## Background
Survey crews, field labs and small drone workshops move sensors, tools and supplies to places without a road. They need a six-rotor, 10-inch FPV drone, flown by the view from its own camera, that lifts a useful load and that they can repair themselves. We sell it from a catalogue, without batteries, and expect 2,000 a year.

## Goals
- Carry 4 kg in regular use and 5 kg at most, under the floor.
- Lift at full throttle at least twice the heaviest take-off weight.
- Weigh no more than 1,540 g without batteries and load.
- Let the pilot set the camera by hand from level to at least 35° up.
- Let a customer exchange a damaged arm with its motor, using hand tools and no solder.
- Stand and land on level ground when unloaded.

## Constraints
- Supply: two 6S lithium-polymer packs, 22.2 V, 8 Ah and 1.06 kg each, with QS8 plugs, strapped on top with 20 mm straps.
- Customers' modules must fit: boards on a 30.5 mm square with M3 screws; a 5.8 GHz video transmitter, 53 × 31 × 14 mm, on a 20 mm square with M2 screws; a 19 mm camera with M2 side screws; an SMA video antenna; a 915 MHz receiver with a T antenna.
- Our cargo box takes M2.5 screws on rectangles of 57 × 122 mm and 78 × 110 mm.
- With propellers, video antenna and packs off, it must go into a case of 660 × 600 × 120 mm inside.
- It works outdoors in dry weather up to 35 °C, in dust and on grass.
- The shop has printing, turning, milling, sheet metal, welding, moulding and board assembly. Its suppliers cover castings, forgings, extrusions, laminates, rubber, springs, motors and electronics.

## Design

**1. What 5 kg asks of a rotor**

I estimate the craft at 1.78 kg: hub 560 g, six arms of 135 g, six rotors of 67 g, camera 6 g. With packs and the heaviest load it takes off at 1.78 + 2.12 + 5 = 8.9 kg, or 87 N. Each rotor then hovers at 14.6 N, and full throttle must give 175 N in all.

I choose a 3214 outrunner of 900 rpm/V with a 250 mm propeller. At 65 A it gives 0.0106 × 65 = 0.69 N m, and I estimate 39 N of thrust. Thrust and torque rise together, so hover takes about 0.69 × 14.6 / 39 = 0.26 N m, against 0.64 N m rated at 60 A. No reducer is needed.

Four such rotors would give 156 N and miss the target. Eight would stand on a circle of at least 327 mm radius even with touching tips, making the craft at least 642 mm wide in every direction, too wide for the case's 600 mm. Six give 234 N.

**2. Spacing the discs inside the case**

The motors stand 276 mm from the centre. In a hexagon that is also their spacing. The tubes rise outward by 4°, which brings the propeller centres to about 273 mm, so the tips pass 23 mm apart.

The rise makes a rotor that leads in a sideslip meet air from below and lift more, which tends to roll the craft back. It costs 0.24% of the lift, and some ground clearance under the hub.

**3. Tubes, not flat arms**

An arm carries 39 N at its end. A flat laminate arm of 22 × 5 mm has 110 mm² of section and a modulus of 92 mm³. A tube of 22 mm outside and 20.5 mm inside has 50 mm² and 257 mm³, and hides the wires.

At the clamp's mouth the tube bears 39 × 159 / 257 = 24 MPa. The 12 mm cable hole leaves about 142 mm³, so 39 × 76 / 142 = 21 MPa, roughly three times that at the hole's edge. The 5 mm peg hole just inside the clamp governs: it leaves about 205 mm³, so up to 39 × 168 / 205 = 32 MPa, and some 96 MPa at its edge. G10 breaks at about 260 MPa.

Tubes, plates, camera cheeks and tail panel are G10 glass laminate. Carbon would be stiffer, but it conducts, and the packs have no fuse: a plus and a minus lead that both chafe could short them through the frame. The price is a springy frame, with a first mode estimated near 38 Hz when loaded.

**4. Gripping the roots without crushing them**

Two 1.5 mm plates, 236 mm across and 246 mm long, hold the arms between them. Each root sits in two glass-filled nylon halves, 34.3 mm high together, around four 34 mm aluminium posts. Tightening the top plate squeezes the halves by 0.3 mm, then lands on metal.

At full thrust the outer pair of posts takes 39 × 188 / 26 = 282 N and the inner pair 243 N the other way. An off-centre peg lets the clamp fit the tube one way only.

At the tip, the motor seat's 20.2 mm plug is bonded into the tube and cross-pinned. Four aluminium sleeves, 6 mm long, take the motor screws' clamping force, so the nylon cannot creep and loosen them.

**5. Controllers in the wind, on shells that are also feet**

A speed controller loses up to 19 W by estimate. Six of them in the hub would give off 114 W where the propellers blow little air. I put each on its arm, 194 to 240 mm from the centre. The propeller sweeps from about 148 mm outward, so its downwash passes through the shell's louvres and over a finned heat sink.

The same moulding below each tube is a foot. Six ridges stand on a circle about 400 mm across, and the belly screws clear level ground by at least 2.2 mm.

**6. The path of 360 A**

- Two QS8 inlets carry 110 A each, or 180 A for a minute. Loaded flight takes about 120 A in all. Six drives at 60 A take 360 A, the inlets' limit for a minute. Full throttle at 65 A takes 390 A, which they bear only as a short peak.
- 8 AWG leads pass under the transmitter, which stands on 15 mm spacers, to a power board with six XT60 sockets.
- A 14 AWG pair and a throttle lead run through each tube and leave by a grommet under the upper shell. Three phase wires pass over the tube's end to the motor.

**7. Seeing and being heard**

The camera hangs between two 2.5 mm cheeks on two M2 pivot screws. Two more run in arc slots, whose ends set 0 to 40°. All four clamp the setting.

The flight controller sits on silicone dampers above the power board. The SMA socket leans back 30° on an aluminium bracket. A nylon holder carries the T antenna about 36.5 mm beyond the plate's edge.

**8. How the pieces are made**

- Plates, cheeks, tail panel: milled from G10 sheet; inside corners keep the cutter's radius.
- Tubes: sawn, then drilled in one jig that aligns pin and pegs.
- Clamps, seats, covers, shells, collars, holder, propellers: moulded in PA6-GF30. At 6,000 to 24,000 a year for most of them, tools suit; walls get draft, and shut-offs lean.
- Bracket: 5052 sheet, laser-cut and bent. Heat sink: sawn 6063 extrusion. Battery pads: die-cut EPDM.
- Boards: FR4, assembled and soldered.
- Bought: motors, camera, radios, connectors, posts, sleeves, pins, grommets, dampers, screws.

**9. Order of assembly**

1. Screw 24 posts to the floor; add the power board and the tail panel with its inlets.
2. Build each arm aside: motor on seat, seat in tube, controller in shell, leads through the tube, shells and clamp round it.
3. Drop the arms over their posts and plug them in.
4. Add flight controller, transmitter, receiver, antenna holder and camera.
5. Fit the top plate, pads and video antenna.
6. Check motor order, direction and failsafe, then fit the propellers.

To exchange an arm, take off the packs, take out 28 M3 screws, lift the top plate and unplug its antenna lead, pull the arm's two plugs and lift the arm off.

**10. Check against the brief**

- Load of 4 kg, 5 kg at most: lift is sufficient by estimate; the floor under 49 N is to be tested. Full throttle raises that to 49 × 234 / 87 = 132 N, so the test must go to 1.5 × 132 = 198 N, lest the load drop in flight.
- Twice the take-off weight: 2.7 times by estimate, but only 175 / 87 = 2.0 times with the weakest motor that the next point allows; thrust is to be tested with the motor chosen.
- 1,540 g: missed. The estimate of 1.78 kg is 0.24 kg over. As 175 / 6 = 29.2 N a rotor would do, a motor at least 240 / 6 = 40 g lighter, plus a sixth of what the MOSFETs named below weigh, is to be sought, at the price of spare thrust; if there is none, will the buyer accept 1.78 kg and the MOSFETs' weight?
- Camera tilt: met, 0 to 40° where 35° is asked, once its four screws are slackened.
- Arm exchange: met, without solder.
- Standing: met on a flat floor, with 2.2 mm clearance; grass will touch the belly. Landings are to be tested. A cargo box touches the ground first and needs feet of its own.
- Packs, modules and cargo screws: met. There are two QS8 inlets, slots at least 23 mm long for the 20 mm straps, M3 holes on 30.5 mm and M2 holes on 20 mm squares, and M2.5 holes on 57 × 122 and 78 × 110 mm. The transmitter on its spacers takes 29 mm of the 34 mm between the plates, and the cheeks stand 19.1 mm apart.
- Case: met, at 593 × 527 × 94 mm in 660 × 600 × 120 mm.
- 35 °C, dust and grass: to be tested. Louvres and motors are open. In still air a loaded controller would burn out and could start a fire, so bench runs need a fan and the USB lead. Each controller needs a temperature sensor beside its bridge, which isn't in the model yet. Above 90 °C the flight controller must then stop that motor while the lead is plugged in, and only warn without it, as in flight. This cut-out is to be tested in still air.
- 2,000 a year: the chosen processes suit it, but capacity isn't shown. The machine hours for 10,000 milled laminate pieces and 110,000 mouldings a year are to be worked out.

Two more trade-offs remain. The flight controller is delivered with its filters set for this soft frame, by the vibration that its gyro records on the first craft, flown with and without load. The packs are joined directly in parallel, so they must be charged alike. A full pack could set an empty one alight, so the power board needs MOSFETs that block reverse current in each plus lead, and must prevent arming while the packs' volts differ; the MOSFETs' heat and weight are to be worked out. Until then this protection is missed. The model below has neither the MOSFETs, the temperature sensors nor a lighter motor yet; the MOSFETs, the sensors, the test of the controllers' cut-outs, the floor test and the missed weight hold up its release.

design.py (build123d, millimetres) builds the pieces and their assembly, and ends with product, the parts list, where each made piece names the folder of its shop programs. Its other words: bodies: what moves as one, the first standing still; joins: how the copies of a body hold; joints: a tree, each at 0 in the pose drawn; holds_by: the pair that keeps a setting, or hand, or load; flexible: thin and springy; stops: copies that meet at the end of a range; cables: drawn only; order: each copy with the way it comes from, and how far; show: about six seconds of the product at work; carries: the load of its use; yearly: how many are made in a year; spec: the ratings, loads, sizes and flows of such a product; drives: what moves each axis; tools: tool points with their payload; balances: it walks, flies, swims or balances. Part 1 of 2:

FILE: design.py
"""A 10-inch FPV hexacopter with dihedral arms. The nose points to -y, the aircraft's left side to +x."""
import math

from build123d import *


# ---------------------------------------------------------------- layout
WHEELBASE = 552
DIHEDRAL = 4  # each tube rises outward, and its motor leans inward
BEARINGS = [60 * k for k in range(6)]  # of the arms, anticlockwise from the left one
ROTORS = ["left", "rear left", "rear right", "right", "front right", "front left"]
BLADE_ANGLES = [-14.5, -45.5] * 3
BOTTOM_T, TOP_T, UPRIGHT_T = 1.5, 1.5, 2.5  # the plates, and the cheeks and tail panel between them
POST_L, CLAMP_SQUEEZE = 34, 0.3  # the top plate draws each clamp this much tighter round its tube, and then lands on the metal posts
BAY_H = POST_L + CLAMP_SQUEEZE
CLAMP_R, SHELL_U, KEEL = 101, 217, (-17, 29.7)  # clamp and shell along an arm; the craft stands where the ridges of its six lower shells begin
AXIS_Z = KEEL[1] * math.cos(math.radians(DIHEDRAL)) - (SHELL_U + KEEL[0] - CLAMP_R) * math.sin(math.radians(DIHEDRAL))  # of a tube, in the middle of its clamp
BAY_FLOOR, BAY_ROOF = AXIS_Z - BAY_H / 2, AXIS_Z + BAY_H / 2
BELLY, DECK = BAY_FLOOR - BOTTOM_T, BAY_ROOF + TOP_T
M2_CLEAR, M25_CLEAR, M3_CLEAR = 2.2, 2.7, 3.2
ST22_CLEAR, ST22_PILOT, ST22_DEEP, LOCK_PILOT = 2.4, 1.8, 7.1, 2.5
DRAFT, SHUT_OFF = 1, 4  # on the walls of mouldings, and where the halves of a mould shut on each other

# ---------------------------------------------------------------- centre plates
LOBE_R, LOBE_W = 118, 19  # the plate's edge over a clamp, and half its width
BAY_CORNER = (101, 32)  # where the edge turns in between two side lobes
END_Y, END_W = 123, 26  # nose and tail, and half their width
NOTCH_Y, NOSE_NOTCH, TAIL_NOTCH = 115, (5, 9), (6, 13)  # half widths at the root and at the mouth
CUT_R, FINE_R = 1.3, 0.8  # inside corners left by the two cutters
TRIANGLE = [(93.5, -14), (114, 0), (93.5, 14)]
STRAP_SLOTS = [[(26, 12), (26, 50), (21, 43), (21, 19)], [(78, 12), (84.5, 19), (84.5, 42), (78, 51)]]
CENTRE_SLOT_X, CENTRE_SLOT = 6, (34, 4)
MODULE_Y, MODULE_PITCH = 56, 20  # two patterns for 20 x 20 modules
MODULE_WINDOW = [(2.5, -13), (13.5, -3), (13.5, 3), (2.5, 13)]
SPARE_HOLES = [(28.5, 61), (39, 55)]
WIDE_CHEEK_AT, WIDE_CHEEK_SLOT = (16, -108.5), (13, 2)  # spare slots for the cheeks of a thermal camera
TIE_SLOT_Y, TIE_SLOT = 102, (9, 3)
BELLY_VENT = [(3, 74), (24, 74), (20, 95), (3, 95)]  # two in the bottom plate let the transmitter's air out
STACK_PITCH = 30.5
TAB_PLAY, TAB_RUN_ON, TAB_LEAD = 0.25, 0.6, 0.5
POCKET_PLAY, TAB_POCKET = 0.6, 1  # the upper tabs end in blind pockets under the top plate
UPRIGHT_H = POST_L - 0.2  # cheeks and tail panel stand clear of the top plate, so that it bears on the clamps
NUT_Z, SQUARE_NUT, NUT_SLOT = 2, (4, 1.2), (5.8, 1.7)  # each is screwed down to a square nut in a cross slot
PAD_X, PAD_T, PAD_W, PAD_SIDE, PAD_TIP = 52.5, 2, 24, 20, 39
PAD_SLOT, PAD_MID_SLOT = [(19.5, -22), (19.5, 22), (12.5, 15), (12.5, -15)], (32, 4)
PAD_LIP = 1  # the pad's slots end this much inside the plate's, so that the die leaves a web

# ---------------------------------------------------------------- root clamps and tubes
CLAMP_L, CLAMP_W, CLAMP_CORNER = 34, 39, 4
CLAMP_WAIST = [(7, 17), (9.5, 19.5)]
POST_PITCH = (26, 31)
CLAMP_WALL, CLAMP_RIB, CLAMP_GAP = 1.3, 1.2, 0.8  # the halves stand apart, so that they squeeze the tube
CLAMP_RELIEF = 0.5  # the end walls stop short of the plates, so that the arm bears at the posts, not on the web beyond the window
POST_D, POST_HOLE, POST_BOSS = 5, 5.3, 8.2
HALF_SCREW, HALF_BOSS, HALF_SEAT = (3.3, 13.1), 4.6, 6  # two screws keep the halves on the tube, so that an arm drops over its posts as one
PEG_HOLE, PEG_PLAY, CLAMP_PEG_X = 5, 0.1, 8.5  # pegs key clamps and collars to the tube; a clamp's is off centre, so that it fits one way round only
LOCK_D, LOCK_L, LOCK_BOSS, LOCK_HOLE = 3, 8, 6.4, 3.2  # a blunt screw locates the tube, and ends 1 mm inside it
TUBE_D, TUBE_BORE, TUBE_FROM, TUBE_TO = 22, 20.5, 84, 252
WIRE_U, WIRE_HOLE = 201, 12  # cable hole under the upper shell
GROMMET_BORE, GROMMET_D, GROMMET_LIP = 8, 16, 2
PIN_U, PIN_D, PIN_L = 222, 2.5, 22

# ---------------------------------------------------------------- motor seat: z = 0 is the tube's axis, x = 0 the motor's
SEAT_D, SEAT_TOP, SEAT_BOTTOM, SEAT_WALL, SEAT_DECK = 39, 8, -7.5, 1.4, 2.2
MOTOR_U = CLAMP_R + (WHEELBASE / 2 - CLAMP_R + SEAT_TOP * math.sin(math.radians(DIHEDRAL))) / math.cos(math.radians(DIHEDRAL))
LUG_R, LUG_D, LUG_MOUTH = 21, 7, 3
MOTOR_PCD, MOTOR_BOSS, SEAT_RIB, SHAFT_OPENING = 19, 8.2, 1.6, 9
SEAT_FILLET = 0.8  # under the deck, at its wall, bosses and ribs
LIMITER_D, LIMITER_L, LIMITER_HEAD, LIMITER_PRESS = 5, 6, (7.5, 1), 0.08  # the motor's screws clamp these metal sleeves, and not the nylon
PLUG_D, PLUG_L, PLUG_BORE, NECK_L = 20.2, 36, 18.2, 2  # bonded into the tube with epoxy, and pinned
COVER_T, COVER_LIP, COVER_DRAIN, COVER_ACCESS = 1.2, 1.5, 4, 6  # lip

# ---------------------------------------------------------------- vented shells: z = 0 is the tube's axis
SHELL_PLAN = [(-26.5, 2), (-20.5, 12.5), (23.5, 16.3), (35, 4.5)]
SHELL_RIM, SHELL_EAVE, SHELL_WALL, RIDGE_TO = 17, 26.5, 1.3, 17  # a hipped roof
LOUVRES, LOUVRE_X, LOUVRE_PITCH, LOUVRE_GAP, LOUVRE_LEAN, LOUVRE_Y = 9, -11.5, 3, 1.7, 0.5, (2, 11)  # a bank each side of the ridge
SHELL_POST, SHELL_BOSS = (27, 8.2), 4.8
SHELL_RIB, SPINE_Z, BULKHEAD_Z, BULKHEAD_X = 1.1, 25.6, 22, -18.9  # a spine under the ridge, and a bulkhead at each end of it, take a landing
SHELL_FILLET = 0.7  # in the corners of roof, walls and ribs
SADDLE_W, SADDLE_GAP = 13, 0.1  # the inner end runs on as a saddle, which spreads a landing over the tube
ESC_PLAN = [(-23.3, 3.7), (-19.4, 10.5), (23, 10.5)]
ESC_SEAT, ESC_INNER_SCREW, ESC_OUTER_SCREW = 17.7, -23, (20.2, 10.2)
BRIDGE_X, BRIDGE_REACH, BRIDGE_ROW, FET = 8.8, 4.2, 6.4, (6, 5, 1)
SINK_L, SINK_W, SINK_BASE, SINK_H, SINK_FINS, SINK_FIN, THERMAL_T = 16, 18, 1.4, 6, 6, 1, 0.5
SINK_PITCH = (SINK_W - SINK_FIN) / (SINK_FINS - 1)
CAP_X, CAP_Y, CAP_LIFT = -0.6, 4.1, 1.2  # two cans lie on the controller's back, bedded in silicone, with their legs beside the bridge
CAP_D, CAP_L, CAP_PITCH, CAP_LEG, CAP_HOLE = 8, 16, 3.5, 0.6, 0.8
COLLAR_FROM, COLLAR_TO, COLLAR_WALL, COLLAR_GAP = 16, 34, 1.5, 0.6
COLLAR_EAR, COLLAR_EAR_D, COLLAR_EAR_H, COLLAR_FLANGE = (31, 14.6), 6, {1: 2.8, -1: 7}, (14.5, 2.3)  # the open ear is low, the threaded one tall
COLLAR_BOSS, COLLAR_BORE, COLLAR_FLOOR = 7.2, 4.6, 1.6
COLLAR_PEG_X = 21

# ---------------------------------------------------------------- motor 3214: z = 0 is its mounting face
BELL_D, BELL_FROM, BELL_EAVE, MOTOR_H, STUD_L, SHAFT_D = 39, 9.5, 31, 34, 17, 5
STATOR_D, STATOR_H, STATOR_Z, SLOTS, POLES = 32, 14, 12.5, 12, 14
YOKE_R, TOOTH_W, TIP_T, END_TURN = 9, 3, 1.2, 2.8
RING_BORE, RING_TO, MAGNET_T, MAGNET_ARC = 35.8, 28, 1.5, 21
BEARING_D, BEARING_W, BEARING_RACE, BEARING_Z, SPIGOT_D, BASE_T = 11, 5, 6.9, (2, 23), 14, 4

# ---------------------------------------------------------------- propeller: z = 0 is the hub's underside
PROP_D, PROP_PITCH, INCIDENCE, ROOT_ANGLE = 250, 127, 3, 27
HUB_D, HUB_H, HUB_PARTING, PROP_BORE, EDGE_T = 13, 8.5, 3.6, 5.1, 0.7
BLADE_Z, TIP_RISE = 4, 1.5  # each blade runs straight out from the middle of the hub, so that its pull doesn't bend its root
MOULDED_BORE, DIAPHRAGM = 4.7, 2  # the hub is filled from its axis through a diaphragm, which the drill takes out
NUT_AF, NUT_FLANGE, NUT_H = 8, 11.8, 7.1  # DIN 6926 M5
# radius, leading edge, trailing edge, thickness
BLADE = [(4, 4.7, -4.7, 4.6), (13, 6.3, -6.3, 4.2), (22, 8.5, -8.6, 3.7), (32, 10, -9.6, 3.2), (45, 11, -9, 2.7), (60, 11.5, -7.4, 2.3), (75, 11.2, -5.6, 2),
         (90, 10.1, -4.2, 1.7), (103, 8.7, -3.3, 1.45), (113, 7.2, -2.4, 1.25), (119, 6, -1.8, 1.15), (123, 4.7, -1.1, 1.1), (PROP_D / 2, 3.2, 0.2, 1.05)]

# ---------------------------------------------------------------- nose: sizes are forward of the centre and above the bay's floor
CAMERA_W, CAMERA_BACK, CAMERA_FRONT, LENS_D, LENS_TO = 19, 7.5, 5, 12, 18.5
CAMERA_AT, CAMERA_TILT, CAMERA_RANGE, CAMERA_LOCK = (124, 23), 33, (0, 40), 5.3
CHEEK_X, CHEEK_BACK, CHEEK_TAB, CHEEK_SCREW = 9.55, 100, (103, 109), 115
CHEEK_NOSE = [(132.5, 0), (144, 22), (123.5, BAY_H + TOP_T), (123.5, UPRIGHT_H)]
CHEEK_WINDOWS = [[(126, 10.5), (131.5, 4.5), (137, 15), (129, 15.5)], [(108, 6.5), (118, 6.5), (118, 13), (108, 17)]]
CHEEK_VENTS, CHEEK_HOLE = [(132, 18.7, 13), (119.5, 28.5, 15)], (123.5, 6)

# ---------------------------------------------------------------- tail
PANEL_Y, PANEL_W, PANEL_TAB, PANEL_STEP, PANEL_NOTCH = 110, 78, (22, 32), (17, 2), (4, 19)
INLET_X, INLET_Z, INLET_BODY, INLET_FLANGE, INLET_SCREWS, INLET_POLES = 19, 12, (27, 13.5), (37.8, 15, 3), 33, 13  # QS8
INLET_NOSE, INLET_DEEP = 15, 13
USB_AT, USB_NOSE, USB_FLANGE, USB_SCREWS, USB_DEEP = (21, 25.5), (10, 4.4), (22, 8, 4), 17, 12  # USB-C, led out from the flight controller
PANEL_VENT = (22, 7)  # the transmitter's air leaves here
ANTENNA_LEAN, BRACKET_T, BRACKET_BEND, BRACKET_Y, TONGUE_W, TONGUE_L, TONGUE_R, SMA_S = 30, 2, 2, 112.5, 13, 12.5, 4, 6.2
BRACKET_PLAN, BRACKET_SCREW = [(16, -8.5), (16, 0.5), (28, 0.5), (28, 8.5), (8.5, 8.5), (8.5, -2), (TONGUE_W / 2, -2)], (24, 4.5)
SMA_D, SMA_HOLE, SMA_AF, SMA_TAIL, SMA_PITCH = 6.35, 6.5, 8, 7, 25.4 / 36  # SMA, 1/4-36
ANTENNA_FROM, ANTENNA_TO = 3.2, 158
VTX, VTX_FAN, VTX_LIFT = (53, 31, 14), 22, 15  # its fan draws through the rear windows, and the battery leads pass under it

# ---------------------------------------------------------------- receiver, between the right and the rear right arm
RADIO_BEARING, RECEIVER_R, RECEIVER = 150, 78, (12, 12, 2)
HOLDER_R, HOLDER_REACH, HOLDER_SCREWS = 99, 41, 14
HOLDER_W, HOLDER_H, HOLDER_WALL, HOLDER_BOSS, HOLDER_GROOVE = 5.6, 6, 1.3, 5, 3.2
DIPOLE_HUB, DIPOLE_D, DIPOLE_L = (4, 10, 4), 2.6, 80

# ---------------------------------------------------------------- board stack
BOARD_T, POWER_T, POWER_BOARD, FLIGHT_BOARD = 1.6, 2.4, (61, 56), (46, 38)
STACK_FOOT, STACK_MID, DAMPER_H, STACK_HEAD, SPACER_D = 5, 10, 6.9, 10, 6
DAMPER_D, DAMPER_NECK = 6.4, 4.2
POWER_Z = BAY_FLOOR + STACK_FOOT
POWER_TOP = POWER_Z + POWER_T
DAMPER_Z = POWER_TOP + STACK_MID
FLIGHT_Z = DAMPER_Z + (DAMPER_H - BOARD_T) / 2
OUTLET_X, OUTLET_PITCH = 21.8, 17.2  # three arm sockets on each side edge of the power board, each with its throttle socket under it
XT_BODY, XT_NOSE, XT_POLES, XT_PIN, XT_HOLE = (15.5, 8.2), (13.5, 6.2), 7.2, 3.5, 2.7  # XT60
XT_SHOULDER, XT_NOSE_L, XT_PLUG_L, XT_CUP = 7.65, 7.7, 15.8, 2.5
BATTERY_PLUS, BATTERY_MINUS = (3.4, 0), (14.4, 23.2)  # the two plus leads share a plated slot
SOCKET_Z = 1.5  # the middle of a JST SH socket over its board
LINK_X, CAMERA_SOCKET_X, VIDEO_SOCKET_Y, RADIO_SOCKET_Y = -3.6, 7.9, 5, -4  # sockets on the flight controller's front and right edges
ESC_SUPPLY, ESC_THROTTLE, ESC_PHASES = (-17.9, 2.9), (-17.3, 7.6), (20.5, 5)  # wire pads of the speed controller; the motor's lie open at its outer edge
BATTERY_WIRE_HOLE, ARM_WIRE_HOLE = 5, 3
ROOT_BEND_R, ROOT_BENDS = 15, [((47.8, 32.2), 1, (45, 90, 131)), ((56.5, 67.8), -1, (131, 95))]  # of the leads to the front and rear arms: centre, sense and headings
RISER_CENTRE = (-12.2, 8.5)  # of the leads' bend under the grommet

UP = (Align.CENTER, Align.CENTER, Align.MIN)
DOWN = (Align.CENTER, Align.CENTER, Align.MAX)


# ================================================================ helpers
def turned(point, angle):
    c, s = math.cos(math.radians(angle)), math.sin(math.radians(angle))
    return (point[0] * c - point[1] * s, point[0] * s + point[1] * c)


def four(x, y):
    return [(x, y), (-x, y), (-x, -y), (x, -y)]


def both_sides(half):
    """A closed outline from its half at +y."""
    return [(x, -y) for x, y in half] + half[::-1]


def left_and_right(half):
    """A closed outline from its half at +x."""
    return half + [(-x, y) for x, y in half[::-1]]


def rounded(points, radius):
    """A polygon with round corners, whichever way its points run."""
    if sum(a[0] * b[1] - a[1] * b[0] for a, b in zip(points, points[1:] + points[:1])) < 0:
        points = points[::-1]
    face = Face(Wire.make_polygon(points))
    return face.fillet_2d(radius, face.vertices()) if radius else face


def inset(half, by):
    """The half outline with each edge moved inward by its own amount; the first and last amounts are for the ends."""
    line = [(half[0][0], 0), *half, (half[-1][0], 0)]
    edges = []
    for a, b, d in zip(line, line[1:], by):
        run = math.dist(a, b)
        nx, ny = (b[1] - a[1]) / run, (a[0] - b[0]) / run
        edges.append((nx, ny, nx * a[0] + ny * a[1] + d))
    return [((c * e - b * f) / (a * e - b * d), (a * f - c * d) / (a * e - b * d)) for (a, b, c), (d, e, f) in zip(edges, edges[1:])]


def slope(height, angle=DRAFT):
    return height * math.tan(math.radians(angle))


POSTS = [turned((CLAMP_R + x, y), a) for a in BEARINGS for x, y in four(POST_PITCH[0] / 2, POST_PITCH[1] / 2)]
STACK = four(STACK_PITCH / 2, STACK_PITCH / 2)
MODULES = [(x, side * MODULE_Y + y) for side in (1, -1) for x, y in four(MODULE_PITCH / 2, MODULE_PITCH / 2)]
SPARES = [p for x, y in SPARE_HOLES for p in four(x, y)]
BRACKET_HOLES = [(side * BRACKET_SCREW[0], BRACKET_Y + BRACKET_SCREW[1]) for side in (1, -1)]
MOTOR_HOLES = [turned((MOTOR_PCD / 2, 0), 45 + 90 * k) for k in range(4)]
LUGS = [turned((LUG_R, 0), 45 + 90 * k) for k in range(4)]
INLET_HOLES = [side * INLET_X + way * INLET_SCREWS / 2 for side in (1, -1) for way in (1, -1)]
UPRIGHT_SCREWS = [(side * (CHEEK_X + UPRIGHT_T / 2), -CHEEK_SCREW) for side in (1, -1)] + [(0, PANEL_Y + UPRIGHT_T / 2)]
USB_HOLES = [USB_AT[0] + side * USB_SCREWS / 2 for side in (1, -1)]
HOLDER_HOLES = [turned((HOLDER_R, side * HOLDER_SCREWS / 2), RADIO_BEARING) for side in (1, -1)]
HALF_SCREWS = [(side * HALF_SCREW[0], side * HALF_SCREW[1]) for side in (1, -1)]
MINUS_PADS = left_and_right([BATTERY_MINUS])
OUTLETS = [(side, row * OUTLET_PITCH) for side, row in ((1, 0), (1, 1), (-1, 1), (-1, 0), (-1, -1), (1, -1))]  # each arm's edge of the power board, and its place there
OUTLET_PADS = [(side * OUTLET_X, y + pole * XT_POLES / 2) for side, y in OUTLETS for pole in (1, -1)]
ESC_SCREWS = [(ESC_INNER_SCREW, 0), *both_sides([ESC_OUTER_SCREW])]
SUPPLY_PADS = both_sides([ESC_SUPPLY])  # plus, then minus
PHASE_PADS = [(ESC_PHASES[0], row * ESC_PHASES[1]) for row in (-1, 0, 1)]
CAP_PADS = [[(CAP_X, side * (CAP_Y + leg * CAP_PITCH / 2)) for leg in (1, -1)] for side in (1, -1)]  # plus lies outboard
FETS = [(BRIDGE_X + side * BRIDGE_REACH, row * BRIDGE_ROW) for row in (-1, 0, 1) for side in (-1, 1)]
LOCK_U = CLAMP_R + slope((TUBE_D + TUBE_BORE) / 4, DIHEDRAL)
PEGS = [(CLAMP_R + side * CLAMP_PEG_X, side) for side in (1, -1)] + [(SHELL_U + COLLAR_PEG_X, side) for side in (1, -1)]  # along the tube, above or below


# ================================================================ routed sheet
def plate_outline(notched):
    x, y = BAY_CORNER
    quarter = [(LOBE_R, LOBE_W), (x, y), turned((x, -y), 60), turned((LOBE_R, -LOBE_W), 60), turned((LOBE_R, LOBE_W), 60), (END_W, END_Y)]
    tail, nose = ([(mouth, END_Y), (root, NOTCH_Y)] if notched else [] for root, mouth in (TAIL_NOTCH, NOSE_NOTCH))
    return rounded(left_and_right([(x, -y) for x, y in (quarter + nose)[::-1]] + quarter + tail), 3)


def pad_slots(lip=0):
    long_slots = [rounded([(side * x, y - math.copysign(lip, y)) for x, y in PAD_SLOT], CUT_R) for side in (1, -1)]
    return long_slots + [rounded(four(PAD_MID_SLOT[1] / 2, PAD_MID_SLOT[0] / 2), CUT_R)]


def plate_windows():
    """Windows and slots that both plates have."""
    faces = [rounded([turned(p, a) for p in TRIANGLE], CUT_R) for a in BEARINGS]
    faces += [rounded([(sx * x, sy * y) for x, y in slot], CUT_R) for slot in STRAP_SLOTS for sx, sy in four(1, 1)]
    faces += [rounded([(sx * x, sy * MODULE_Y + y) for x, y in MODULE_WINDOW], CUT_R) for sx, sy in four(1, 1)]
    for side in (1, -1):
        faces.append(Pos(side * CENTRE_SLOT_X, 0) * rounded(four(CENTRE_SLOT[1] / 2, CENTRE_SLOT[0] / 2), CUT_R))
        faces.append(Pos(side * WIDE_CHEEK_AT[0], WIDE_CHEEK_AT[1]) * rounded(four(WIDE_CHEEK_SLOT[1] / 2, WIDE_CHEEK_SLOT[0] / 2), FINE_R))
    return faces + [Pos(0, TIE_SLOT_Y) * rounded(four(TIE_SLOT[0] / 2, TIE_SLOT[1] / 2), CUT_R)]


def tab_slots(play):
    """For the tabs of the cheeks and the tail panel; each runs on past its tab to clear the corner's radius."""
    across, faces = (UPRIGHT_T + play) / 2, []
    for side in (1, -1):
        faces.append(Pos(side * (CHEEK_X + UPRIGHT_T / 2), -sum(CHEEK_TAB) / 2) * rounded(four(across, (CHEEK_TAB[1] - CHEEK_TAB[0]) / 2 + TAB_RUN_ON), FINE_R))
        faces.append(Pos(side * sum(PANEL_TAB) / 2, PANEL_Y + UPRIGHT_T / 2) * rounded(four((PANEL_TAB[1] - PANEL_TAB[0]) / 2 + TAB_RUN_ON, across), FINE_R))
    return faces


def make_top_plate():
    with BuildPart() as plate:
        with BuildSketch():
            add(plate_outline(True))
            add(plate_windows(), mode=Mode.SUBTRACT)
            with Locations((PAD_X, 0), (-PAD_X, 0)):
                add(pad_slots(), mode=Mode.SUBTRACT)
            with Locations(*POSTS, *STACK):
                Circle(M3_CLEAR / 2, mode=Mode.SUBTRACT)
            with Locations(*MODULES, *BRACKET_HOLES):
                Circle(M2_CLEAR / 2, mode=Mode.SUBTRACT)
            with Locations(*SPARES):
                Circle(M25_CLEAR / 2, mode=Mode.SUBTRACT)
        extrude(amount=TOP_T)
        extrude(tab_slots(POCKET_PLAY), TAB_POCKET, mode=Mode.SUBTRACT)
    return plate.part


def make_bottom_plate():
    # Its middle repeats the top plate's; the spare holes take the cargo box
    with BuildPart() as plate:
        with BuildSketch():
            add(plate_outline(False))
            add(plate_windows() + tab_slots(TAB_PLAY), mode=Mode.SUBTRACT)
            add([rounded([(side * x, y) for x, y in BELLY_VENT], 3) for side in (1, -1)], mode=Mode.SUBTRACT)
            with Locations(*POSTS, *STACK):
                Circle(M3_CLEAR / 2, mode=Mode.SUBTRACT)
            with Locations(*MODULES, *UPRIGHT_SCREWS):
                Circle(M2_CLEAR / 2, mode=Mode.SUBTRACT)
            with Locations(*HOLDER_HOLES):
                Circle(ST22_CLEAR / 2, mode=Mode.SUBTRACT)
            with Locations(*SPARES):
                Circle(M25_CLEAR / 2, mode=Mode.SUBTRACT)
        extrude(amount=BOTTOM_T)
    return plate.part


def tab(start, end, root, tip):
    """A tab's outline from start to end, with a lead-in at its tip and a relief each side for the cutter's radius."""
    way, out = math.copysign(1, end - start), math.copysign(1, tip - root)

    def flank(x, away):
        return [(x + 1.8 * away, root), (x + 1.8 * away, root - out), (x, root - out), (x, tip - out * TAB_LEAD), (x - away * TAB_LEAD, tip)]

    return flank(start, -way) + flank(end, way)[::-1]


def nut_slot():
    """For a screw that comes up through the bottom plate, and its square nut."""
    with BuildSketch() as slot:
        SlotOverall(2 * (NUT_Z + NUT_SLOT[1] + 1.3), M2_CLEAR, rotation=90)
        with Locations((0, NUT_Z + NUT_SLOT[1] / 2)):
            SlotOverall(*NUT_SLOT)
    return slot.sketch


def relieved(points, radius=FINE_R):
    """An anticlockwise outline whose inside corners have the cutter's radius."""
    inside = [b for a, b, c in zip(points[-1:] + points, points, points[1:] + points[:1]) if (b[0] - a[0]) * (c[1] - b[1]) < (b[1] - a[1]) * (c[0] - b[0])]
    face = Face(Wire.make_polygon(points))
    return face.fillet_2d(radius, [v for v in face.vertices() if any(math.dist((v.X, v.Y), p) < 0.01 for p in inside)])


def make_cheek():
    low, high = CAMERA_RANGE
    with BuildPart() as cheek:
        with BuildSketch() as outline:
            add(relieved([(CHEEK_BACK, 0), *tab(*CHEEK_TAB, 0, 0.1 - BOTTOM_T), *CHEEK_NOSE,
                          *tab(*CHEEK_TAB[::-1], UPRIGHT_H, POST_L + TAB_POCKET - 0.1), (CHEEK_BACK, UPRIGHT_H)]))
            fillet([v for v in outline.vertices() if v.X > CAMERA_AT[0]], 4)
            with Locations((CHEEK_SCREW, 0)):
                add(nut_slot(), mode=Mode.SUBTRACT)
            add([rounded(window, CUT_R) for window in CHEEK_WINDOWS], mode=Mode.SUBTRACT)
            for x, y, length in CHEEK_VENTS:
                with Locations((x, y)):
                    SlotOverall(length, 2, mode=Mode.SUBTRACT)
            with Locations(CHEEK_HOLE):
                Circle(2, mode=Mode.SUBTRACT)
            with Locations(CAMERA_AT):
                Circle(M2_CLEAR / 2, mode=Mode.SUBTRACT)
            arc = Edge.make_circle(CAMERA_LOCK, Plane((*CAMERA_AT, 0)), 180 + low + 1, 180 + high - 1)  # its ends stop the camera
            SlotArc(arc, M2_CLEAR, mode=Mode.SUBTRACT)
        extrude(amount=UPRIGHT_T)
    return cheek.part


def make_tail_panel():
    (step_x, step), (notch_x, notch) = PANEL_STEP, PANEL_NOTCH
    half = [*tab(*PANEL_TAB, 0, 0.1 - BOTTOM_T), (PANEL_W / 2, 0), (PANEL_W / 2, UPRIGHT_H), *tab(*PANEL_TAB[::-1], UPRIGHT_H, POST_L + TAB_POCKET - 0.1),
            (step_x, UPRIGHT_H), (step_x, UPRIGHT_H - step), (notch_x, UPRIGHT_H - step), (notch_x, notch)]
    with BuildPart() as panel:
        with BuildSketch():
            add(relieved(left_and_right(half)))
            add(nut_slot(), mode=Mode.SUBTRACT)
            for places, (w, h) in (([(INLET_X, INLET_Z), (-INLET_X, INLET_Z)], INLET_BODY), ([USB_AT], USB_NOSE)):
                with Locations(*places):
                    RectangleRounded(w + 0.3, h + 0.3, CUT_R, mode=Mode.SUBTRACT)
            with Locations((-USB_AT[0], USB_AT[1])):
                RectangleRounded(*PANEL_VENT, 3, mode=Mode.SUBTRACT)
            with Locations(*[(x, INLET_Z) for x in INLET_HOLES]):
                Circle(M25_CLEAR / 2, mode=Mode.SUBTRACT)
            with Locations(*[(x, USB_AT[1]) for x in USB_HOLES]):
                Circle(M2_CLEAR / 2, mode=Mode.SUBTRACT)
        extrude(amount=UPRIGHT_T)
    return panel.part


def pad_outline():
    return rounded([(0, -PAD_TIP), (PAD_W, -PAD_SIDE), (PAD_W, PAD_SIDE), (0, PAD_TIP), (-PAD_W, PAD_SIDE), (-PAD_W, -PAD_SIDE)], 2)


def make_pad():
    with BuildPart() as pad:
        with BuildSketch():
            add(pad_outline())
            add(pad_slots(PAD_LIP), mode=Mode.SUBTRACT)
        extrude(amount=PAD_T)
    return pad.part


def bracket_flange():
    with BuildSketch() as flange:
        add(rounded(left_and_right(BRACKET_PLAN), 0))
        fillet([v for v in flange.vertices() if abs(v.X) > TONGUE_W or v.Y > 1], 1.5)
        with Locations((0, -1)):
            Rectangle(TONGUE_W, 2)
    return flange.sketch


def make_bracket():
    """Carries the SMA socket under the top plate. The bend starts at y = 0."""
    outer, flange = BRACKET_BEND + BRACKET_T, bracket_flange()
    with BuildPart() as bracket:
        with BuildSketch():
            add(flange)
            with Locations(*[(x, y - BRACKET_Y) for x, y in BRACKET_HOLES]):
                Circle(1, mode=Mode.SUBTRACT)  # M2
        extrude(amount=BRACKET_T)
        with BuildSketch(Plane.XZ):
            Rectangle(TONGUE_W, BRACKET_T, align=(Align.CENTER, Align.MIN))
        revolve(axis=Axis((0, 0, -BRACKET_BEND), (-1, 0, 0)), revolution_arc=ANTENNA_LEAN)
        with BuildSketch(Plane(Pos(0, 0, -BRACKET_BEND) * Rot(-ANTENNA_LEAN, 0, 0) * Pos(0, 0, outer))) as tongue:
            Rectangle(TONGUE_W, TONGUE_L, align=(Align.CENTER, Align.MIN))
            fillet(tongue.vertices().group_by(Axis.Y)[-1], TONGUE_R)
            with Locations((0, SMA_S)):
                Circle(SMA_HOLE / 2, mode=Mode.SUBTRACT)
        extrude(amount=-BRACKET_T)
    return bracket.part


def holder_grooves():
    """For the coax and for the antenna's two rods; they run out past the holder's ends."""
    with BuildPart() as grooves:
        with BuildSketch(Plane.XY.offset(HOLDER_H)):
            with Locations((HOLDER_REACH, 0)):
                Rectangle(HOLDER_REACH + HOLDER_BOSS, HOLDER_GROOVE, align=(Align.MAX, Align.CENTER))
                Rectangle(HOLDER_GROOVE, 2 * DIPOLE_HUB[1])
        extrude(amount=HOLDER_WALL - HOLDER_H, taper=SHUT_OFF)
    return grooves.part


def make_holder():
    """A channel that stands out from the bottom plate along x, with a pocket for the T antenna's hub at its end."""
    rim, screws = Plane.XY.offset(HOLDER_H), both_sides([(0, HOLDER_SCREWS / 2)])
    pocket = [size + 0.4 for size in DIPOLE_HUB[:2]]
    with BuildPart() as holder:
        with BuildSketch(rim):
            Rectangle(HOLDER_REACH, HOLDER_W, align=(Align.MIN, Align.CENTER))
            Rectangle(2 * HOLDER_WALL, HOLDER_SCREWS)
            with Locations((HOLDER_REACH, 0)):
                Rectangle(*[size + 2 * HOLDER_WALL for size in pocket])
        extrude(amount=-HOLDER_H, taper=DRAFT)
        with Locations(*screws):
            Cone(HOLDER_BOSS / 2 - slope(HOLDER_H), HOLDER_BOSS / 2, HOLDER_H, align=UP)
            Cylinder(ST22_PILOT / 2, HOLDER_H, align=UP, mode=Mode.SUBTRACT)
        with BuildSketch(rim):
            with Locations((HOLDER_REACH, 0)):
                Rectangle(*pocket)
        extrude(amount=HOLDER_WALL - HOLDER_H, taper=DRAFT, mode=Mode.SUBTRACT)
        add(holder_grooves(), mode=Mode.SUBTRACT)
    return holder.part


# ================================================================ arm
def make_tube():
    """Along x from its inner end."""
    with BuildPart() as tube:
        with BuildSketch(Plane.YZ):
            Circle(TUBE_D / 2)
            Circle(TUBE_BORE / 2, mode=Mode.SUBTRACT)
        extrude(amount=TUBE_TO - TUBE_FROM)
        for u, side, d in [(LOCK_U, 1, LOCK_HOLE), (WIRE_U, 1, WIRE_HOLE), *[(*peg_at, PEG_HOLE) for peg_at in PEGS]]:
            with Locations((u - TUBE_FROM, 0, 0)):
                Cylinder(d / 2, TUBE_D, align=UP if side > 0 else DOWN, mode=Mode.SUBTRACT)
        with Locations((PIN_U - TUBE_FROM, 0, 0)):
            Cylinder(PIN_D / 2, 2 * TUBE_D, rotation=(90, 0, 0), mode=Mode.SUBTRACT)
    return tube.part


def peg():
    """Stands in a bore along x, and reaches through the tube's upper wall."""
    r = (PEG_HOLE - PEG_PLAY) / 2
    with BuildPart() as stub:
        with Locations((0, 0, TUBE_D / 2 + 0.1)):
            Cone(r - slope(2, 5), r, 2, align=DOWN)
        Cylinder(TUBE_BORE / 2 + 0.05, TUBE_D, rotation=(0, 90, 0), mode=Mode.SUBTRACT)
    return stub.part


def clamp_reliefs(length=CLAMP_WALL):
    with BuildPart() as reliefs:
        with BuildSketch(Plane.XY.offset(BAY_H / 2)):
            with Locations(*[(side * (CLAMP_L / 2 - CLAMP_WALL + length / 2), 0) for side in (1, -1)]):
                Rectangle(length + 2, POST_PITCH[1] - POST_BOSS)
        extrude(amount=-CLAMP_RELIEF, taper=30)
    return reliefs.solids()


def make_clamp():
    """The upper half, about the middle of the bore; turned over end for end it is the lower one."""
    top, deep, axis = Plane.XY.offset(BAY_H / 2), BAY_H / 2 + 2, Plane(Rot(0, -DIHEDRAL, 0))
    posts, waist = four(POST_PITCH[0] / 2, POST_PITCH[1] / 2), CLAMP_WAIST[0][1]
    with BuildPart() as pockets:
        with BuildSketch(top):
            Rectangle(CLAMP_L - 2 * CLAMP_WALL, 2 * (waist - CLAMP_WALL))
        extrude(amount=-deep, taper=DRAFT)
        for places, d in ((posts, POST_BOSS), ([(0, 0)], LOCK_BOSS)):
            with Locations(*[(x, y, BAY_H / 2) for x, y in places]):
                Cone(d / 2 + slope(deep), d / 2, deep, align=DOWN, mode=Mode.SUBTRACT)
        with BuildSketch(top):
            Rectangle(CLAMP_RIB, CLAMP_W)
        extrude(amount=-deep, taper=-DRAFT * 0.6, mode=Mode.SUBTRACT)
        with BuildSketch(Plane.XY.offset(HALF_SEAT)):
            with Locations(*both_sides([(0, HALF_SCREW[1] + 1)])):
                RectangleRounded(2 * HALF_SCREW[0] + HALF_BOSS, HALF_BOSS + 4, 1)
        extrude(amount=-HALF_SEAT, taper=-DRAFT, mode=Mode.SUBTRACT)
        with Locations(axis):
            Cylinder(TUBE_D / 2 + CLAMP_WALL, 2 * CLAMP_L, rotation=(0, 90, 0), mode=Mode.SUBTRACT)
        split(bisect_by=axis.offset(CLAMP_GAP / 2 + CLAMP_WALL))
    with BuildPart() as clamp:
        with BuildSketch(top) as plan:
            side = [*CLAMP_WAIST, (CLAMP_L / 2, CLAMP_W / 2)]
            add(rounded(both_sides([(-x, y) for x, y in side[::-1]] + side), 0))
            fillet([v for v in plan.vertices() if abs(v.X) > CLAMP_L / 2 - 1], CLAMP_CORNER)
        extrude(amount=-deep, taper=DRAFT)
        split(bisect_by=axis.offset(CLAMP_GAP / 2))
        add(pockets.part, mode=Mode.SUBTRACT)
        add(clamp_reliefs(), mode=Mode.SUBTRACT)
        with Locations(axis):
            Cylinder(TUBE_D / 2, 2 * CLAMP_L, rotation=(0, 90, 0), mode=Mode.SUBTRACT)
            with Locations((CLAMP_PEG_X, 0, 0)):
                add(peg())
        for way, d in ((1, ST22_CLEAR), (-1, ST22_PILOT)):
            with Locations(*[(way * x, y, HALF_SEAT) for x, y in HALF_SCREWS]):
                Cylinder(d / 2, HALF_SEAT, align=DOWN, mode=Mode.SUBTRACT)
        for x, y in posts:
            with Locations((x, y, BAY_H / 2)):
                Cylinder(POST_HOLE / 2, deep, align=DOWN, mode=Mode.SUBTRACT)
                Cone(POST_HOLE / 2, POST_HOLE / 2 + 0.3, 0.3, align=DOWN, mode=Mode.SUBTRACT)
            with Locations((x, y, slope(x, DIHEDRAL))):
                Cone(POST_HOLE / 2 + 0.5, POST_HOLE / 2, 1.2, align=UP, mode=Mode.SUBTRACT)
        with Locations((0, 0, BAY_H / 2)):
            Cylinder(LOCK_PILOT / 2, deep, align=DOWN, mode=Mode.SUBTRACT)
    return clamp.part


def make_seat(drilled=True):
    shoulder, under = TUBE_TO - MOTOR_U, SEAT_TOP - SEAT_DECK
    room, deep, boss = SEAT_D / 2 - SEAT_WALL, under - SEAT_BOTTOM, LIMITER_L - LIMITER_HEAD[1] - SEAT_DECK
    with BuildPart() as hollow:
        with Locations((0, 0, SEAT_BOTTOM)):
            Cone(room, room - slope(deep), deep, align=UP)
        with BuildSketch(Plane.XY.offset(SEAT_BOTTOM + 2)):  # cores out the root of the neck
            with Locations((1 - room, 0)):
                RectangleRounded(5, 14.4, 1.5)
        extrude(amount=deep - 2, taper=DRAFT)
        extrude(hollow.faces().filter_by(Plane.XY).sort_by(Axis.Z)[1], 5)
        with Locations(*[(x, y, under) for x, y in MOTOR_HOLES]):
            Cone(MOTOR_BOSS / 2 - 0.1, MOTOR_BOSS / 2, boss, align=DOWN, mode=Mode.SUBTRACT)
        with BuildSketch(Plane.XY.offset(under)):
            with PolarLocations(MOTOR_PCD / 2 + 6, 4, 45):
                Rectangle(6, SEAT_RIB)
        extrude(amount=0.2 - boss, taper=DRAFT, mode=Mode.SUBTRACT)
        fillet(hollow.edges().group_by(Axis.Z)[-1], SEAT_FILLET)
    with BuildPart() as seat:
        with BuildSketch(Plane.XZ):  # plug and neck
            Polygon((shoulder - PLUG_L, 0), (shoulder + 10, 0), (shoulder + 10, TUBE_D / 2), (shoulder, TUBE_D / 2), (shoulder, PLUG_D / 2),
                    (shoulder - PLUG_L + 1, PLUG_D / 2), (shoulder - PLUG_L, PLUG_D / 2 - 0.5), align=None)
        revolve(axis=Axis.X)
        for way, level in ((1, SEAT_TOP), (-1, SEAT_BOTTOM)):
            with BuildSketch(Plane.XZ):
                add(rounded([(shoulder + NECK_L - 1, way * (TUBE_D / 2 + 0.8)), (-SEAT_D / 2, level), (0, level), (0, way * TUBE_D)], 0))
            extrude(amount=TUBE_D, both=True, mode=Mode.SUBTRACT)
        for places, d in (([(0, 0)], SEAT_D), (LUGS, LUG_D)):
            with Locations(*places):
                Cone(d / 2, d / 2 - slope(SEAT_TOP), SEAT_TOP, align=UP)
                Cone(d / 2 + slope(SEAT_BOTTOM), d / 2, -SEAT_BOTTOM, align=DOWN)
        add(hollow.part, mode=Mode.SUBTRACT)
        with BuildSketch(Plane.XZ):  # the plug's bore
            end, r = shoulder + NECK_L + 1, PLUG_BORE / 2 - slope(PLUG_L, 0.6)
            Polygon((shoulder - PLUG_L, 0), (end, 0), (end, r - 1), (end - 1, r), (shoulder - PLUG_L, PLUG_BORE / 2), align=None)
        revolve(axis=Axis.X, mode=Mode.SUBTRACT)
        with Locations(*MOTOR_HOLES):
            Cylinder(LIMITER_D / 2, SEAT_TOP, align=UP, mode=Mode.SUBTRACT)
        Cone(SHAFT_OPENING / 2 + slope(SEAT_TOP), SHAFT_OPENING / 2, SEAT_TOP, align=UP, mode=Mode.SUBTRACT)
        with Locations(*LUGS):
            Cylinder(ST22_PILOT / 2, 2 * SEAT_TOP, mode=Mode.SUBTRACT)
            Cone(LUG_MOUTH / 2, LUG_MOUTH / 2 + slope(SEAT_TOP), SEAT_TOP, align=UP, mode=Mode.SUBTRACT)
        if drilled:
            with Locations((PIN_U - MOTOR_U, 0, 0)):
                Cylinder(PIN_D / 2, TUBE_D, rotation=(90, 0, 0), mode=Mode.SUBTRACT)
    return seat.part


def make_cover():
    """Closes the seat from below; z = 0 lies on the seat."""
    lip = SEAT_D / 2 - SEAT_WALL - 0.2
    with BuildPart() as cover:
        for places, d in (([(0, 0)], SEAT_D), (LUGS, LUG_D)):
            with Locations(*places):
                Cone(d / 2 + slope(SEAT_BOTTOM - COVER_T), d / 2 + slope(SEAT_BOTTOM), COVER_T, align=DOWN)
        Cone(lip, lip - 0.3, COVER_LIP, align=UP)
        Cone(lip - 1.4, lip - 1.3, COVER_LIP, align=UP, mode=Mode.SUBTRACT)
        for places, d in (([(0, 0)], COVER_DRAIN), (MOTOR_HOLES, COVER_ACCESS), (LUGS, ST22_CLEAR)):
            with Locations(*places):
                Cylinder(d / 2, 4 * COVER_T, mode=Mode.SUBTRACT)
    return cover.part


def roof(x, y, wall=0):
    """The height of the shell's long facets, or with a wall of the ceiling under them."""
    (x0, y0), (x1, y1) = SHELL_PLAN[1:3]
    flare = (y1 - y0) / (x1 - x0)
    pitch = (KEEL[1] - SHELL_EAVE) / (y0 + flare * (KEEL[0] - x0))
    return SHELL_EAVE + pitch * (y0 + flare * (x - x0) - abs(y)) - wall * math.hypot(1, pitch, pitch * flare)


def shell_body(wall=0):
    """The faceted tray, or with a wall the room in it."""
    with BuildPart() as body:
        with BuildSketch(Plane.XY.offset(SHELL_RIM)):
            add(rounded(both_sides(inset(SHELL_PLAN, [wall] * 5)), 0))
        extrude(amount=SHELL_RIM, taper=DRAFT)
        for a, b, x in zip(SHELL_PLAN, SHELL_PLAN[1:], (KEEL[0], KEEL[0], RIDGE_TO)):
            ridge = Vector(x, 0, roof(x, 0))
            for side in (1, -1):
                start, end = (Vector(u, side * v, SHELL_EAVE) - ridge for u, v in (a, b))
                split(bisect_by=Plane(ridge, z_dir=end.cross(start) * side).offset(-wall), keep=Keep.BOTTOM)
    return body.part


def louvres(section, run_on=0):
    """A prism down the roof for each slot; section: (x from the slot's start, depth under the roof)."""
    near, far, prisms = LOUVRE_Y[0] - run_on, LOUVRE_Y[1] + run_on, []
    for x in (LOUVRE_X + k * LOUVRE_PITCH for k in range(LOUVRES)):
        for side in (1, -1):
            face = Face(Wire.make_polygon([(x + u, side * near, roof(x + u, near, depth)) for u, depth in section]))
            prisms.append(Solid.extrude(face, (0, side * (far - near), roof(x, far) - roof(x, near))))
    return prisms


def make_shell():
    posts, tail, tall = both_sides([SHELL_POST]), SHELL_PLAN[0][0], SHELL_RIM
    with BuildPart() as room:  # drawn smaller all round and then grown, which rounds the corners between roof, walls and ribs
        add(shell_body(SHELL_WALL + SHELL_FILLET))
        extrude(room.faces().sort_by(Axis.Z)[0], TUBE_D / 2, taper=-DRAFT)
        for start, end, width, foot in [(tail, ESC_INNER_SCREW, 16, ESC_SEAT), (ESC_INNER_SCREW, ESC_OUTER_SCREW[0], SHELL_RIB, SPINE_Z),
                                        *[(x - SHELL_RIB / 2, x + SHELL_RIB / 2, 40, BULKHEAD_Z) for x in (BULKHEAD_X, ESC_OUTER_SCREW[0])]]:
            with BuildSketch(Plane.XY.offset(foot - SHELL_FILLET)):
                with Locations(((start + end) / 2, 0)):
                    Rectangle(end - start + 2 * SHELL_FILLET, width + 2 * SHELL_FILLET)
            extrude(amount=tall, taper=-DRAFT * 0.6, mode=Mode.SUBTRACT)
        offset(amount=SHELL_FILLET)
        for places, foot in ((posts, SHELL_RIM), (ESC_SCREWS, ESC_SEAT)):
            with Locations(*[(x, y, foot) for x, y in places]):
                Cone(SHELL_BOSS / 2, SHELL_BOSS / 2 + slope(tall, 0.6), tall, align=UP, mode=Mode.SUBTRACT)
    with BuildPart() as saddle:
        with BuildSketch(Plane.XY.offset(SHELL_RIM)):
            add(rounded(both_sides(SHELL_PLAN), 0))
            with Locations((tail, 0)):
                Rectangle(SADDLE_W, SADDLE_W, mode=Mode.INTERSECT)
        extrude(amount=-TUBE_D / 2, taper=DRAFT * 0.6)
        with Locations((tail, 0, SADDLE_GAP)):
            Cylinder(TUBE_D / 2, TUBE_D, rotation=(0, 90, 0), mode=Mode.SUBTRACT)
    with BuildPart() as shell:
        add(shell_body())
        add(saddle.part)
        add(room.part, mode=Mode.SUBTRACT)
        for places, foot in ((posts, SHELL_RIM), (ESC_SCREWS, ESC_SEAT)):
            with Locations(*[(x, y, foot) for x, y in places]):
                Cylinder(ST22_PILOT / 2, ST22_DEEP, align=UP, mode=Mode.SUBTRACT)
        slant = [(LOUVRE_LEAN * (1 - depth / SHELL_WALL), depth) for depth in (SHELL_WALL + 0.2, -0.2)]
        add(louvres(slant + [(u + LOUVRE_GAP, depth) for u, depth in slant[::-1]]), mode=Mode.SUBTRACT)
    return shell.part


def make_collar():
    """Half of the clamp that carries the two shells. One ear is open, the other takes the opposite half's screw."""
    split_z, outer, (flange_w, flange_h) = COLLAR_GAP / 2, TUBE_D / 2 + COLLAR_WALL, COLLAR_FLANGE
    foot, (x, y), middle = Plane.XY.offset(split_z), SHELL_POST, (COLLAR_FROM + COLLAR_TO) / 2
    with BuildPart() as collar:
        with Locations((middle, 0, 0)):
            Cylinder(outer, COLLAR_TO - COLLAR_FROM + 1, rotation=(0, 90, 0))
        with BuildSketch(foot):
            with Locations((middle, 0)):
                Rectangle(COLLAR_TO - COLLAR_FROM, 2 * outer + 2)
        extrude(amount=outer, taper=DRAFT, mode=Mode.INTERSECT)
        with BuildSketch(foot):
            with Locations(((COLLAR_FROM + COLLAR_EAR[0]) / 2, 0)):
                Rectangle(COLLAR_EAR[0] - COLLAR_FROM, 2 * flange_w)
        extrude(amount=flange_h - split_z, taper=DRAFT)
        for side in (1, -1):
            with Locations((COLLAR_EAR[0], side * COLLAR_EAR[1], split_z)):
                Cone(COLLAR_EAR_D / 2, COLLAR_EAR_D / 2 - slope(COLLAR_EAR_H[side]), COLLAR_EAR_H[side] - split_z, align=UP)
            with Locations((x, side * y, SHELL_RIM)):
                Cone(COLLAR_BOSS / 2 + slope(14), COLLAR_BOSS / 2, 14, align=DOWN)
            with BuildSketch(Plane.XY.offset(SHELL_RIM)):  # props the shell's nose
                with Locations((COLLAR_TO - 2.9, side * 5.6)):
                    Rectangle(5, 1.2)
            extrude(amount=-8, taper=-DRAFT)
        with Locations((middle, 0, 0)):
            Cylinder(TUBE_D / 2, 2 * COLLAR_TO, rotation=(0, 90, 0), mode=Mode.SUBTRACT)
        with Locations((COLLAR_PEG_X, 0, 0)):
            add(peg())
        for side, d in ((1, ST22_CLEAR), (-1, ST22_PILOT)):
            with Locations((COLLAR_EAR[0], side * COLLAR_EAR[1], 0)):
                Cylinder(d / 2, COLLAR_EAR_H[side], align=UP, mode=Mode.SUBTRACT)
            with Locations((x, side * y, SHELL_RIM - COLLAR_FLOOR)):
                Cone(COLLAR_BORE / 2 + slope(14, 0.6), COLLAR_BORE / 2, 14, align=DOWN, mode=Mode.SUBTRACT)
                Cylinder(ST22_CLEAR / 2, COLLAR_FLOOR, align=UP, mode=Mode.SUBTRACT)
    return collar.part


def blade_chord(radius, lead, trail):
    """Trailing and leading end of the chord, as (y, z)."""
    angle = min(math.degrees(math.atan(PROP_PITCH / (2 * math.pi * radius))) + INCIDENCE, ROOT_ANGLE)
    z = BLADE_Z + TIP_RISE * radius / (PROP_D / 2)
    rise = slope((lead - trail) / 2, angle)
    return (trail, z - rise), (lead, z + rise)


def blade_section(radius, lead, trail, thick):
    """A nearly flat-bottomed aerofoil, thickest a third behind its leading edge."""
    (y0, z0), (y1, z1) = blade_chord(radius, lead, trail)
    shape, tail, nose = [(0, 0), (0.2, 0.45), (0.45, 0.87), (0.68, 1), (0.87, 0.75), (1, 0)], Vector(radius, y0, z0), Vector(radius, y1, z1)
    bevel, steps = (nose - tail).normalized() * EDGE_T / 2, [s for s, _ in shape]
    back, face = ([tail + bevel + (nose - tail - bevel * 2) * s + Vector(0, 0, side * (EDGE_T / 2 + share * (thick - EDGE_T) * t)) for s, t in shape] for side, share in ((1, 0.7), (-1, 0.3)))
    return Wire([Edge.make_spline(back, parameters=steps), Edge.make_line(back[-1], nose), Edge.make_line(nose, face[-1]),
                 Edge.make_spline(face[::-1], parameters=[1 - s for s in steps[::-1]]), Edge.make_line(face[0], tail), Edge.make_line(tail, back[0])])

def make_propeller_ccw(drilled=True):
    blade = Solid.make_loft([blade_section(*row) for row in BLADE])
    with BuildPart() as propeller:
        with Locations((0, 0, HUB_PARTING)):
            Cone(HUB_D / 2 - slope(HUB_PARTING), HUB_D / 2, HUB_PARTING, align=DOWN)
            Cone(HUB_D / 2, HUB_D / 2 - slope(HUB_H - HUB_PARTING), HUB_H - HUB_PARTING, align=UP)
        with PolarLocations(0, 3):
            add(blade)
        with Locations((0, 0, 0 if drilled else DIAPHRAGM)):
            Cylinder((PROP_BORE if drilled else MOULDED_BORE) / 2, HUB_H, align=UP, mode=Mode.SUBTRACT)
        Cone(PROP_BORE / 2 + 0.3, PROP_BORE / 2, 0.3, align=UP, mode=Mode.SUBTRACT)
    return propeller.part


def make_propeller_cw(drilled=True):
    return mirror(make_propeller_ccw(drilled), Plane.XZ)


def sink_outline():
    points = [(SINK_W / 2, 0)]
    for k in range(SINK_FINS):
        y = SINK_W / 2 - k * SINK_PITCH
        points += [(y, SINK_BASE)] * (k > 0) + [(y, SINK_H), (y - SINK_FIN, SINK_H)] + [(y - SINK_FIN, SINK_BASE)] * (k < SINK_FINS - 1)
    return rounded(points + [(-SINK_W / 2, 0)], 0.4)


def make_sink():
    with BuildPart() as sink:
        with BuildSketch(Plane.YZ):
            add(sink_outline())
        extrude(amount=SINK_L / 2, both=True)
    return sink.part


# ================================================================ circuit boards, bare
def make_esc():
    with BuildPart() as board:
        with BuildSketch():
            add(rounded(both_sides(ESC_PLAN), 0))
            for (x, y), (dx, dy) in zip(ESC_SCREWS, ((-1, 0), (0, -1), (0, 1))):  # the screws stand in notches
                with Locations((x + dx, y + dy)):
                    SlotCenterToCenter(2, ST22_CLEAR, rotation=90 * dy, mode=Mode.SUBTRACT)
            for places, d in ((SUPPLY_PADS + PHASE_PADS, ARM_WIRE_HOLE), (sum(CAP_PADS, []), CAP_HOLE)):
                with Locations(*places):
                    Circle(d / 2, mode=Mode.SUBTRACT)
        extrude(amount=BOARD_T)
    return board.part


def stack_board(size, thickness, *holes):
    with BuildPart() as board:
        with BuildSketch():
            RectangleRounded(*size, 3)
            for places, d in holes:
                with Locations(*places):
                    Circle(d / 2, mode=Mode.SUBTRACT)
        extrude(amount=thickness)
    return board.part


def make_power_board():
    with BuildPart() as board:
        add(stack_board(POWER_BOARD, POWER_T, (STACK, M3_CLEAR), (OUTLET_PADS, XT_HOLE), (MINUS_PADS, BATTERY_WIRE_HOLE)))
        with BuildSketch():
            with Locations((0, BATTERY_PLUS[1])):
                SlotCenterToCenter(2 * BATTERY_PLUS[0], BATTERY_WIRE_HOLE)
        extrude(amount=POWER_T, mode=Mode.SUBTRACT)
    return board.part


def make_flight_board():
    return stack_board(FLIGHT_BOARD, BOARD_T, (STACK, DAMPER_NECK))


# ================================================================ the bought motor, part by part
def lathe(points):
    """A solid of revolution about z from (radius, z) points."""
    with BuildPart() as body:
        with BuildSketch(Plane.XZ):
            add(rounded(points, 0))
        revolve(axis=Axis.Z)
    return body.part


def sleeve(outside, bore, length):
    with BuildPart() as ring:
        Cylinder(outside / 2, length, align=UP)
        Cylinder(bore / 2, length, align=UP, mode=Mode.SUBTRACT)
    return ring.part


def make_motor_base():
    r, seat, (low, high), rim = BELL_D / 2 - 0.3, BEARING_D / 2, BEARING_Z, BELL_FROM - 0.6
    with BuildPart() as base:
        add(lathe([(seat, 0), (r - 2, 0), (r, 3), (r, rim), (r - 1.2, rim), (r - 1.2, BASE_T), (SPIGOT_D / 2 + 0.8, BASE_T), (SPIGOT_D / 2 + 0.8, STATOR_Z),
                   (SPIGOT_D / 2, STATOR_Z), (SPIGOT_D / 2, high + BEARING_W), (seat, high + BEARING_W), (seat, high), (seat - 0.8, high),
                   (seat - 0.8, low + BEARING_W), (seat, low + BEARING_W)]))
        with BuildSketch():  # air windows between four arms; the leads leave by one
            add([rounded([turned(p, 90 * k) for p in ((8.8, -3.5), (r + 2, -15), (r + 2, 15), (8.8, 3.5))], 1.5) for k in range(4)])
        extrude(amount=rim - 1, mode=Mode.SUBTRACT)
        with Locations(*MOTOR_HOLES):
            Cylinder(1.5, BASE_T, align=UP, mode=Mode.SUBTRACT)
    return base.part


def make_stator():
    with BuildPart() as stator:
        with BuildSketch():
            Circle(STATOR_D / 2)
            Circle(STATOR_D / 2 - TIP_T, mode=Mode.SUBTRACT)
            with PolarLocations(STATOR_D / 2, SLOTS, 180 / SLOTS):
                Rectangle(4, 1.6, mode=Mode.SUBTRACT)
            with PolarLocations((YOKE_R + STATOR_D / 2 - TIP_T) / 2, SLOTS):
                Rectangle(STATOR_D / 2 - YOKE_R, TOOTH_W)
            Circle(YOKE_R)
            Circle(SPIGOT_D / 2, mode=Mode.SUBTRACT)
        extrude(amount=STATOR_H)
    return stator.part


def make_windings():
    """Twelve coils and the ring of links under them."""
    inner, outer = YOKE_R + 0.2, STATOR_D / 2 - TIP_T - 0.5
    with BuildPart() as coil:
        for x, width in ((inner, 4.6), (outer, 7)):
            with BuildSketch(Plane((x, 0, STATOR_H / 2), (0, 1, 0), (1, 0, 0))):
                RectangleRounded(width, STATOR_H + 2 * END_TURN, 2.2)
        loft()
        Box(2 * STATOR_D, TOOTH_W, STATOR_H, align=UP, mode=Mode.SUBTRACT)
    with BuildPart() as windings:
        with PolarLocations(0, SLOTS):
            add(coil.part)
        with Locations((0, 0, -END_TURN - 1.5)):
            add(sleeve(2 * outer - 2, 2 * outer - 6, 2))
    return windings.part


def make_bell():
    r, under = BELL_D / 2, BELL_EAVE - 1
    with BuildPart() as bell:
        add(lathe([(SHAFT_D / 2, RING_TO), (BEARING_RACE / 2, RING_TO), (BEARING_RACE / 2, RING_TO + 0.8), (6, under + 1), (r - 2.5, under), (r - 2.5, RING_TO), (r, RING_TO),
                   (r, BELL_EAVE - 0.6), (r - 0.8, BELL_EAVE + 0.3), (HUB_D / 2 + 0.5, MOTOR_H - 0.8), (HUB_D / 2 + 0.5, MOTOR_H), (SHAFT_D / 2, MOTOR_H)]))
        with BuildSketch(Plane.XY.offset(RING_TO)):  # the windings show between six spokes
            add([rounded([turned(p, 60 * k) for p in ((8, -3), (15.2, -7.2), (16.8, 0), (15.2, 7.2), (8, 3))], 1.5) for k in range(6)])
        extrude(amount=MOTOR_H, mode=Mode.SUBTRACT)
    return bell.part


def make_magnet():
    with BuildPart() as magnet:
        with BuildSketch(Plane.XZ):
            with Locations((RING_BORE / 2, 0)):
                Rectangle(MAGNET_T, STATOR_H + 1, align=(Align.MAX, Align.MIN))
        revolve(axis=Axis.Z, revolution_arc=MAGNET_ARC)
    return magnet.part


def make_shaft():
    """With the retaining screw and washer at its foot."""
    r, foot, top = SHAFT_D / 2, BEARING_Z[0], MOTOR_H + STUD_L
    return lathe([(0, foot - 2.4), (2.2, foot - 2.4), (2.8, foot - 1.6), (2.8, foot - 0.8), (BEARING_RACE / 2, foot - 0.8), (BEARING_RACE / 2, foot), (r, foot), (r, top - 0.5), (r - 0.5, top), (0, top)])


# ================================================================ other bought parts
def screw(d, length, head, tip, key, socket):
    """head: its outline from the bearing face up, as (radius, z); tip: (radius, length); key: the socket across flats, or 0 for a cross recess."""
    top = head[-1][1]
    with BuildPart() as part:
        add(lathe([(0, -length), (tip[0], -length), (d / 2, tip[1] - length), (d / 2, 0), *head, (0, top)]))
        with BuildSketch(Plane.XY.offset(top)):
            if key:
                RegularPolygon(key / 2, 6, major_radius=False)
            else:
                Rectangle(d, d / 4)
                Rectangle(d / 4, d)
        extrude(amount=-socket, mode=Mode.SUBTRACT)
    return part.part


def button_screw(d, length):
    r, h, key = {2.5: (2.35, 1.4, 1.5), 3: (2.85, 1.65, 2)}[d]
    return screw(d, length, [(r, 0), (r, 0.15 * h), (0.9 * r, 0.42 * h), (0.7 * r, 0.76 * h), (0.44 * r, h)], (0.38 * d, 0.12 * d), key, 0.6 * h)


def cap_screw(d, length):
    r, key = {2: (1.9, 1.5), 3: (2.75, 2.5)}[d]
    return screw(d, length, [(r, 0), (r, 0.9 * d), (r - 0.08 * d, d)], (0.38 * d, 0.12 * d), key, 0.55 * d)


def pan_screw(length):
    return screw(2, length, [(2, 0), (2, 0.7), (1.2, 1.6)], (0.75, 0.24), 0, 0.9)


def tapping_screw(length):
    return screw(2.2, length, [(2.1, 0), (2.1, 1.06), (1.39, 1.83)], (0.22, 1.76), 0, 1)


def make_tube_screw():
    return screw(LOCK_D, LOCK_L, [(2.8, 0), (2.8, 1), (2.3, 1.7), (1.4, 2.1)], (1.1, 0.5), 0, 1.3)


def make_grommet():
    """As it sits on the tube, bent to its wall; z = 0 is the tube's axis."""
    hole, bore, outside, lip = WIRE_HOLE, GROMMET_BORE, GROMMET_D, GROMMET_LIP
    with BuildPart() as flanges:
        for r in (TUBE_D / 2 + lip, TUBE_BORE / 2):
            with BuildSketch(Plane.YZ):
                Circle(r)
                Circle(r - lip, mode=Mode.SUBTRACT)
            extrude(amount=outside, both=True)
        with BuildSketch():
            Ellipse(outside / 2, TUBE_BORE / 2 * math.sin(outside / TUBE_BORE))
        extrude(amount=TUBE_D, mode=Mode.INTERSECT)
    with BuildPart() as grommet:
        Cylinder(TUBE_D / 2 + lip / 2, outside, rotation=(0, 90, 0))
        Cylinder((TUBE_BORE - lip) / 2, outside, rotation=(0, 90, 0), mode=Mode.SUBTRACT)
        Cylinder(hole / 2 - 0.05, TUBE_D, align=UP, mode=Mode.INTERSECT)
        add(flanges.part)
        Cylinder(bore / 2, TUBE_D, align=UP, mode=Mode.SUBTRACT)
    return grommet.part
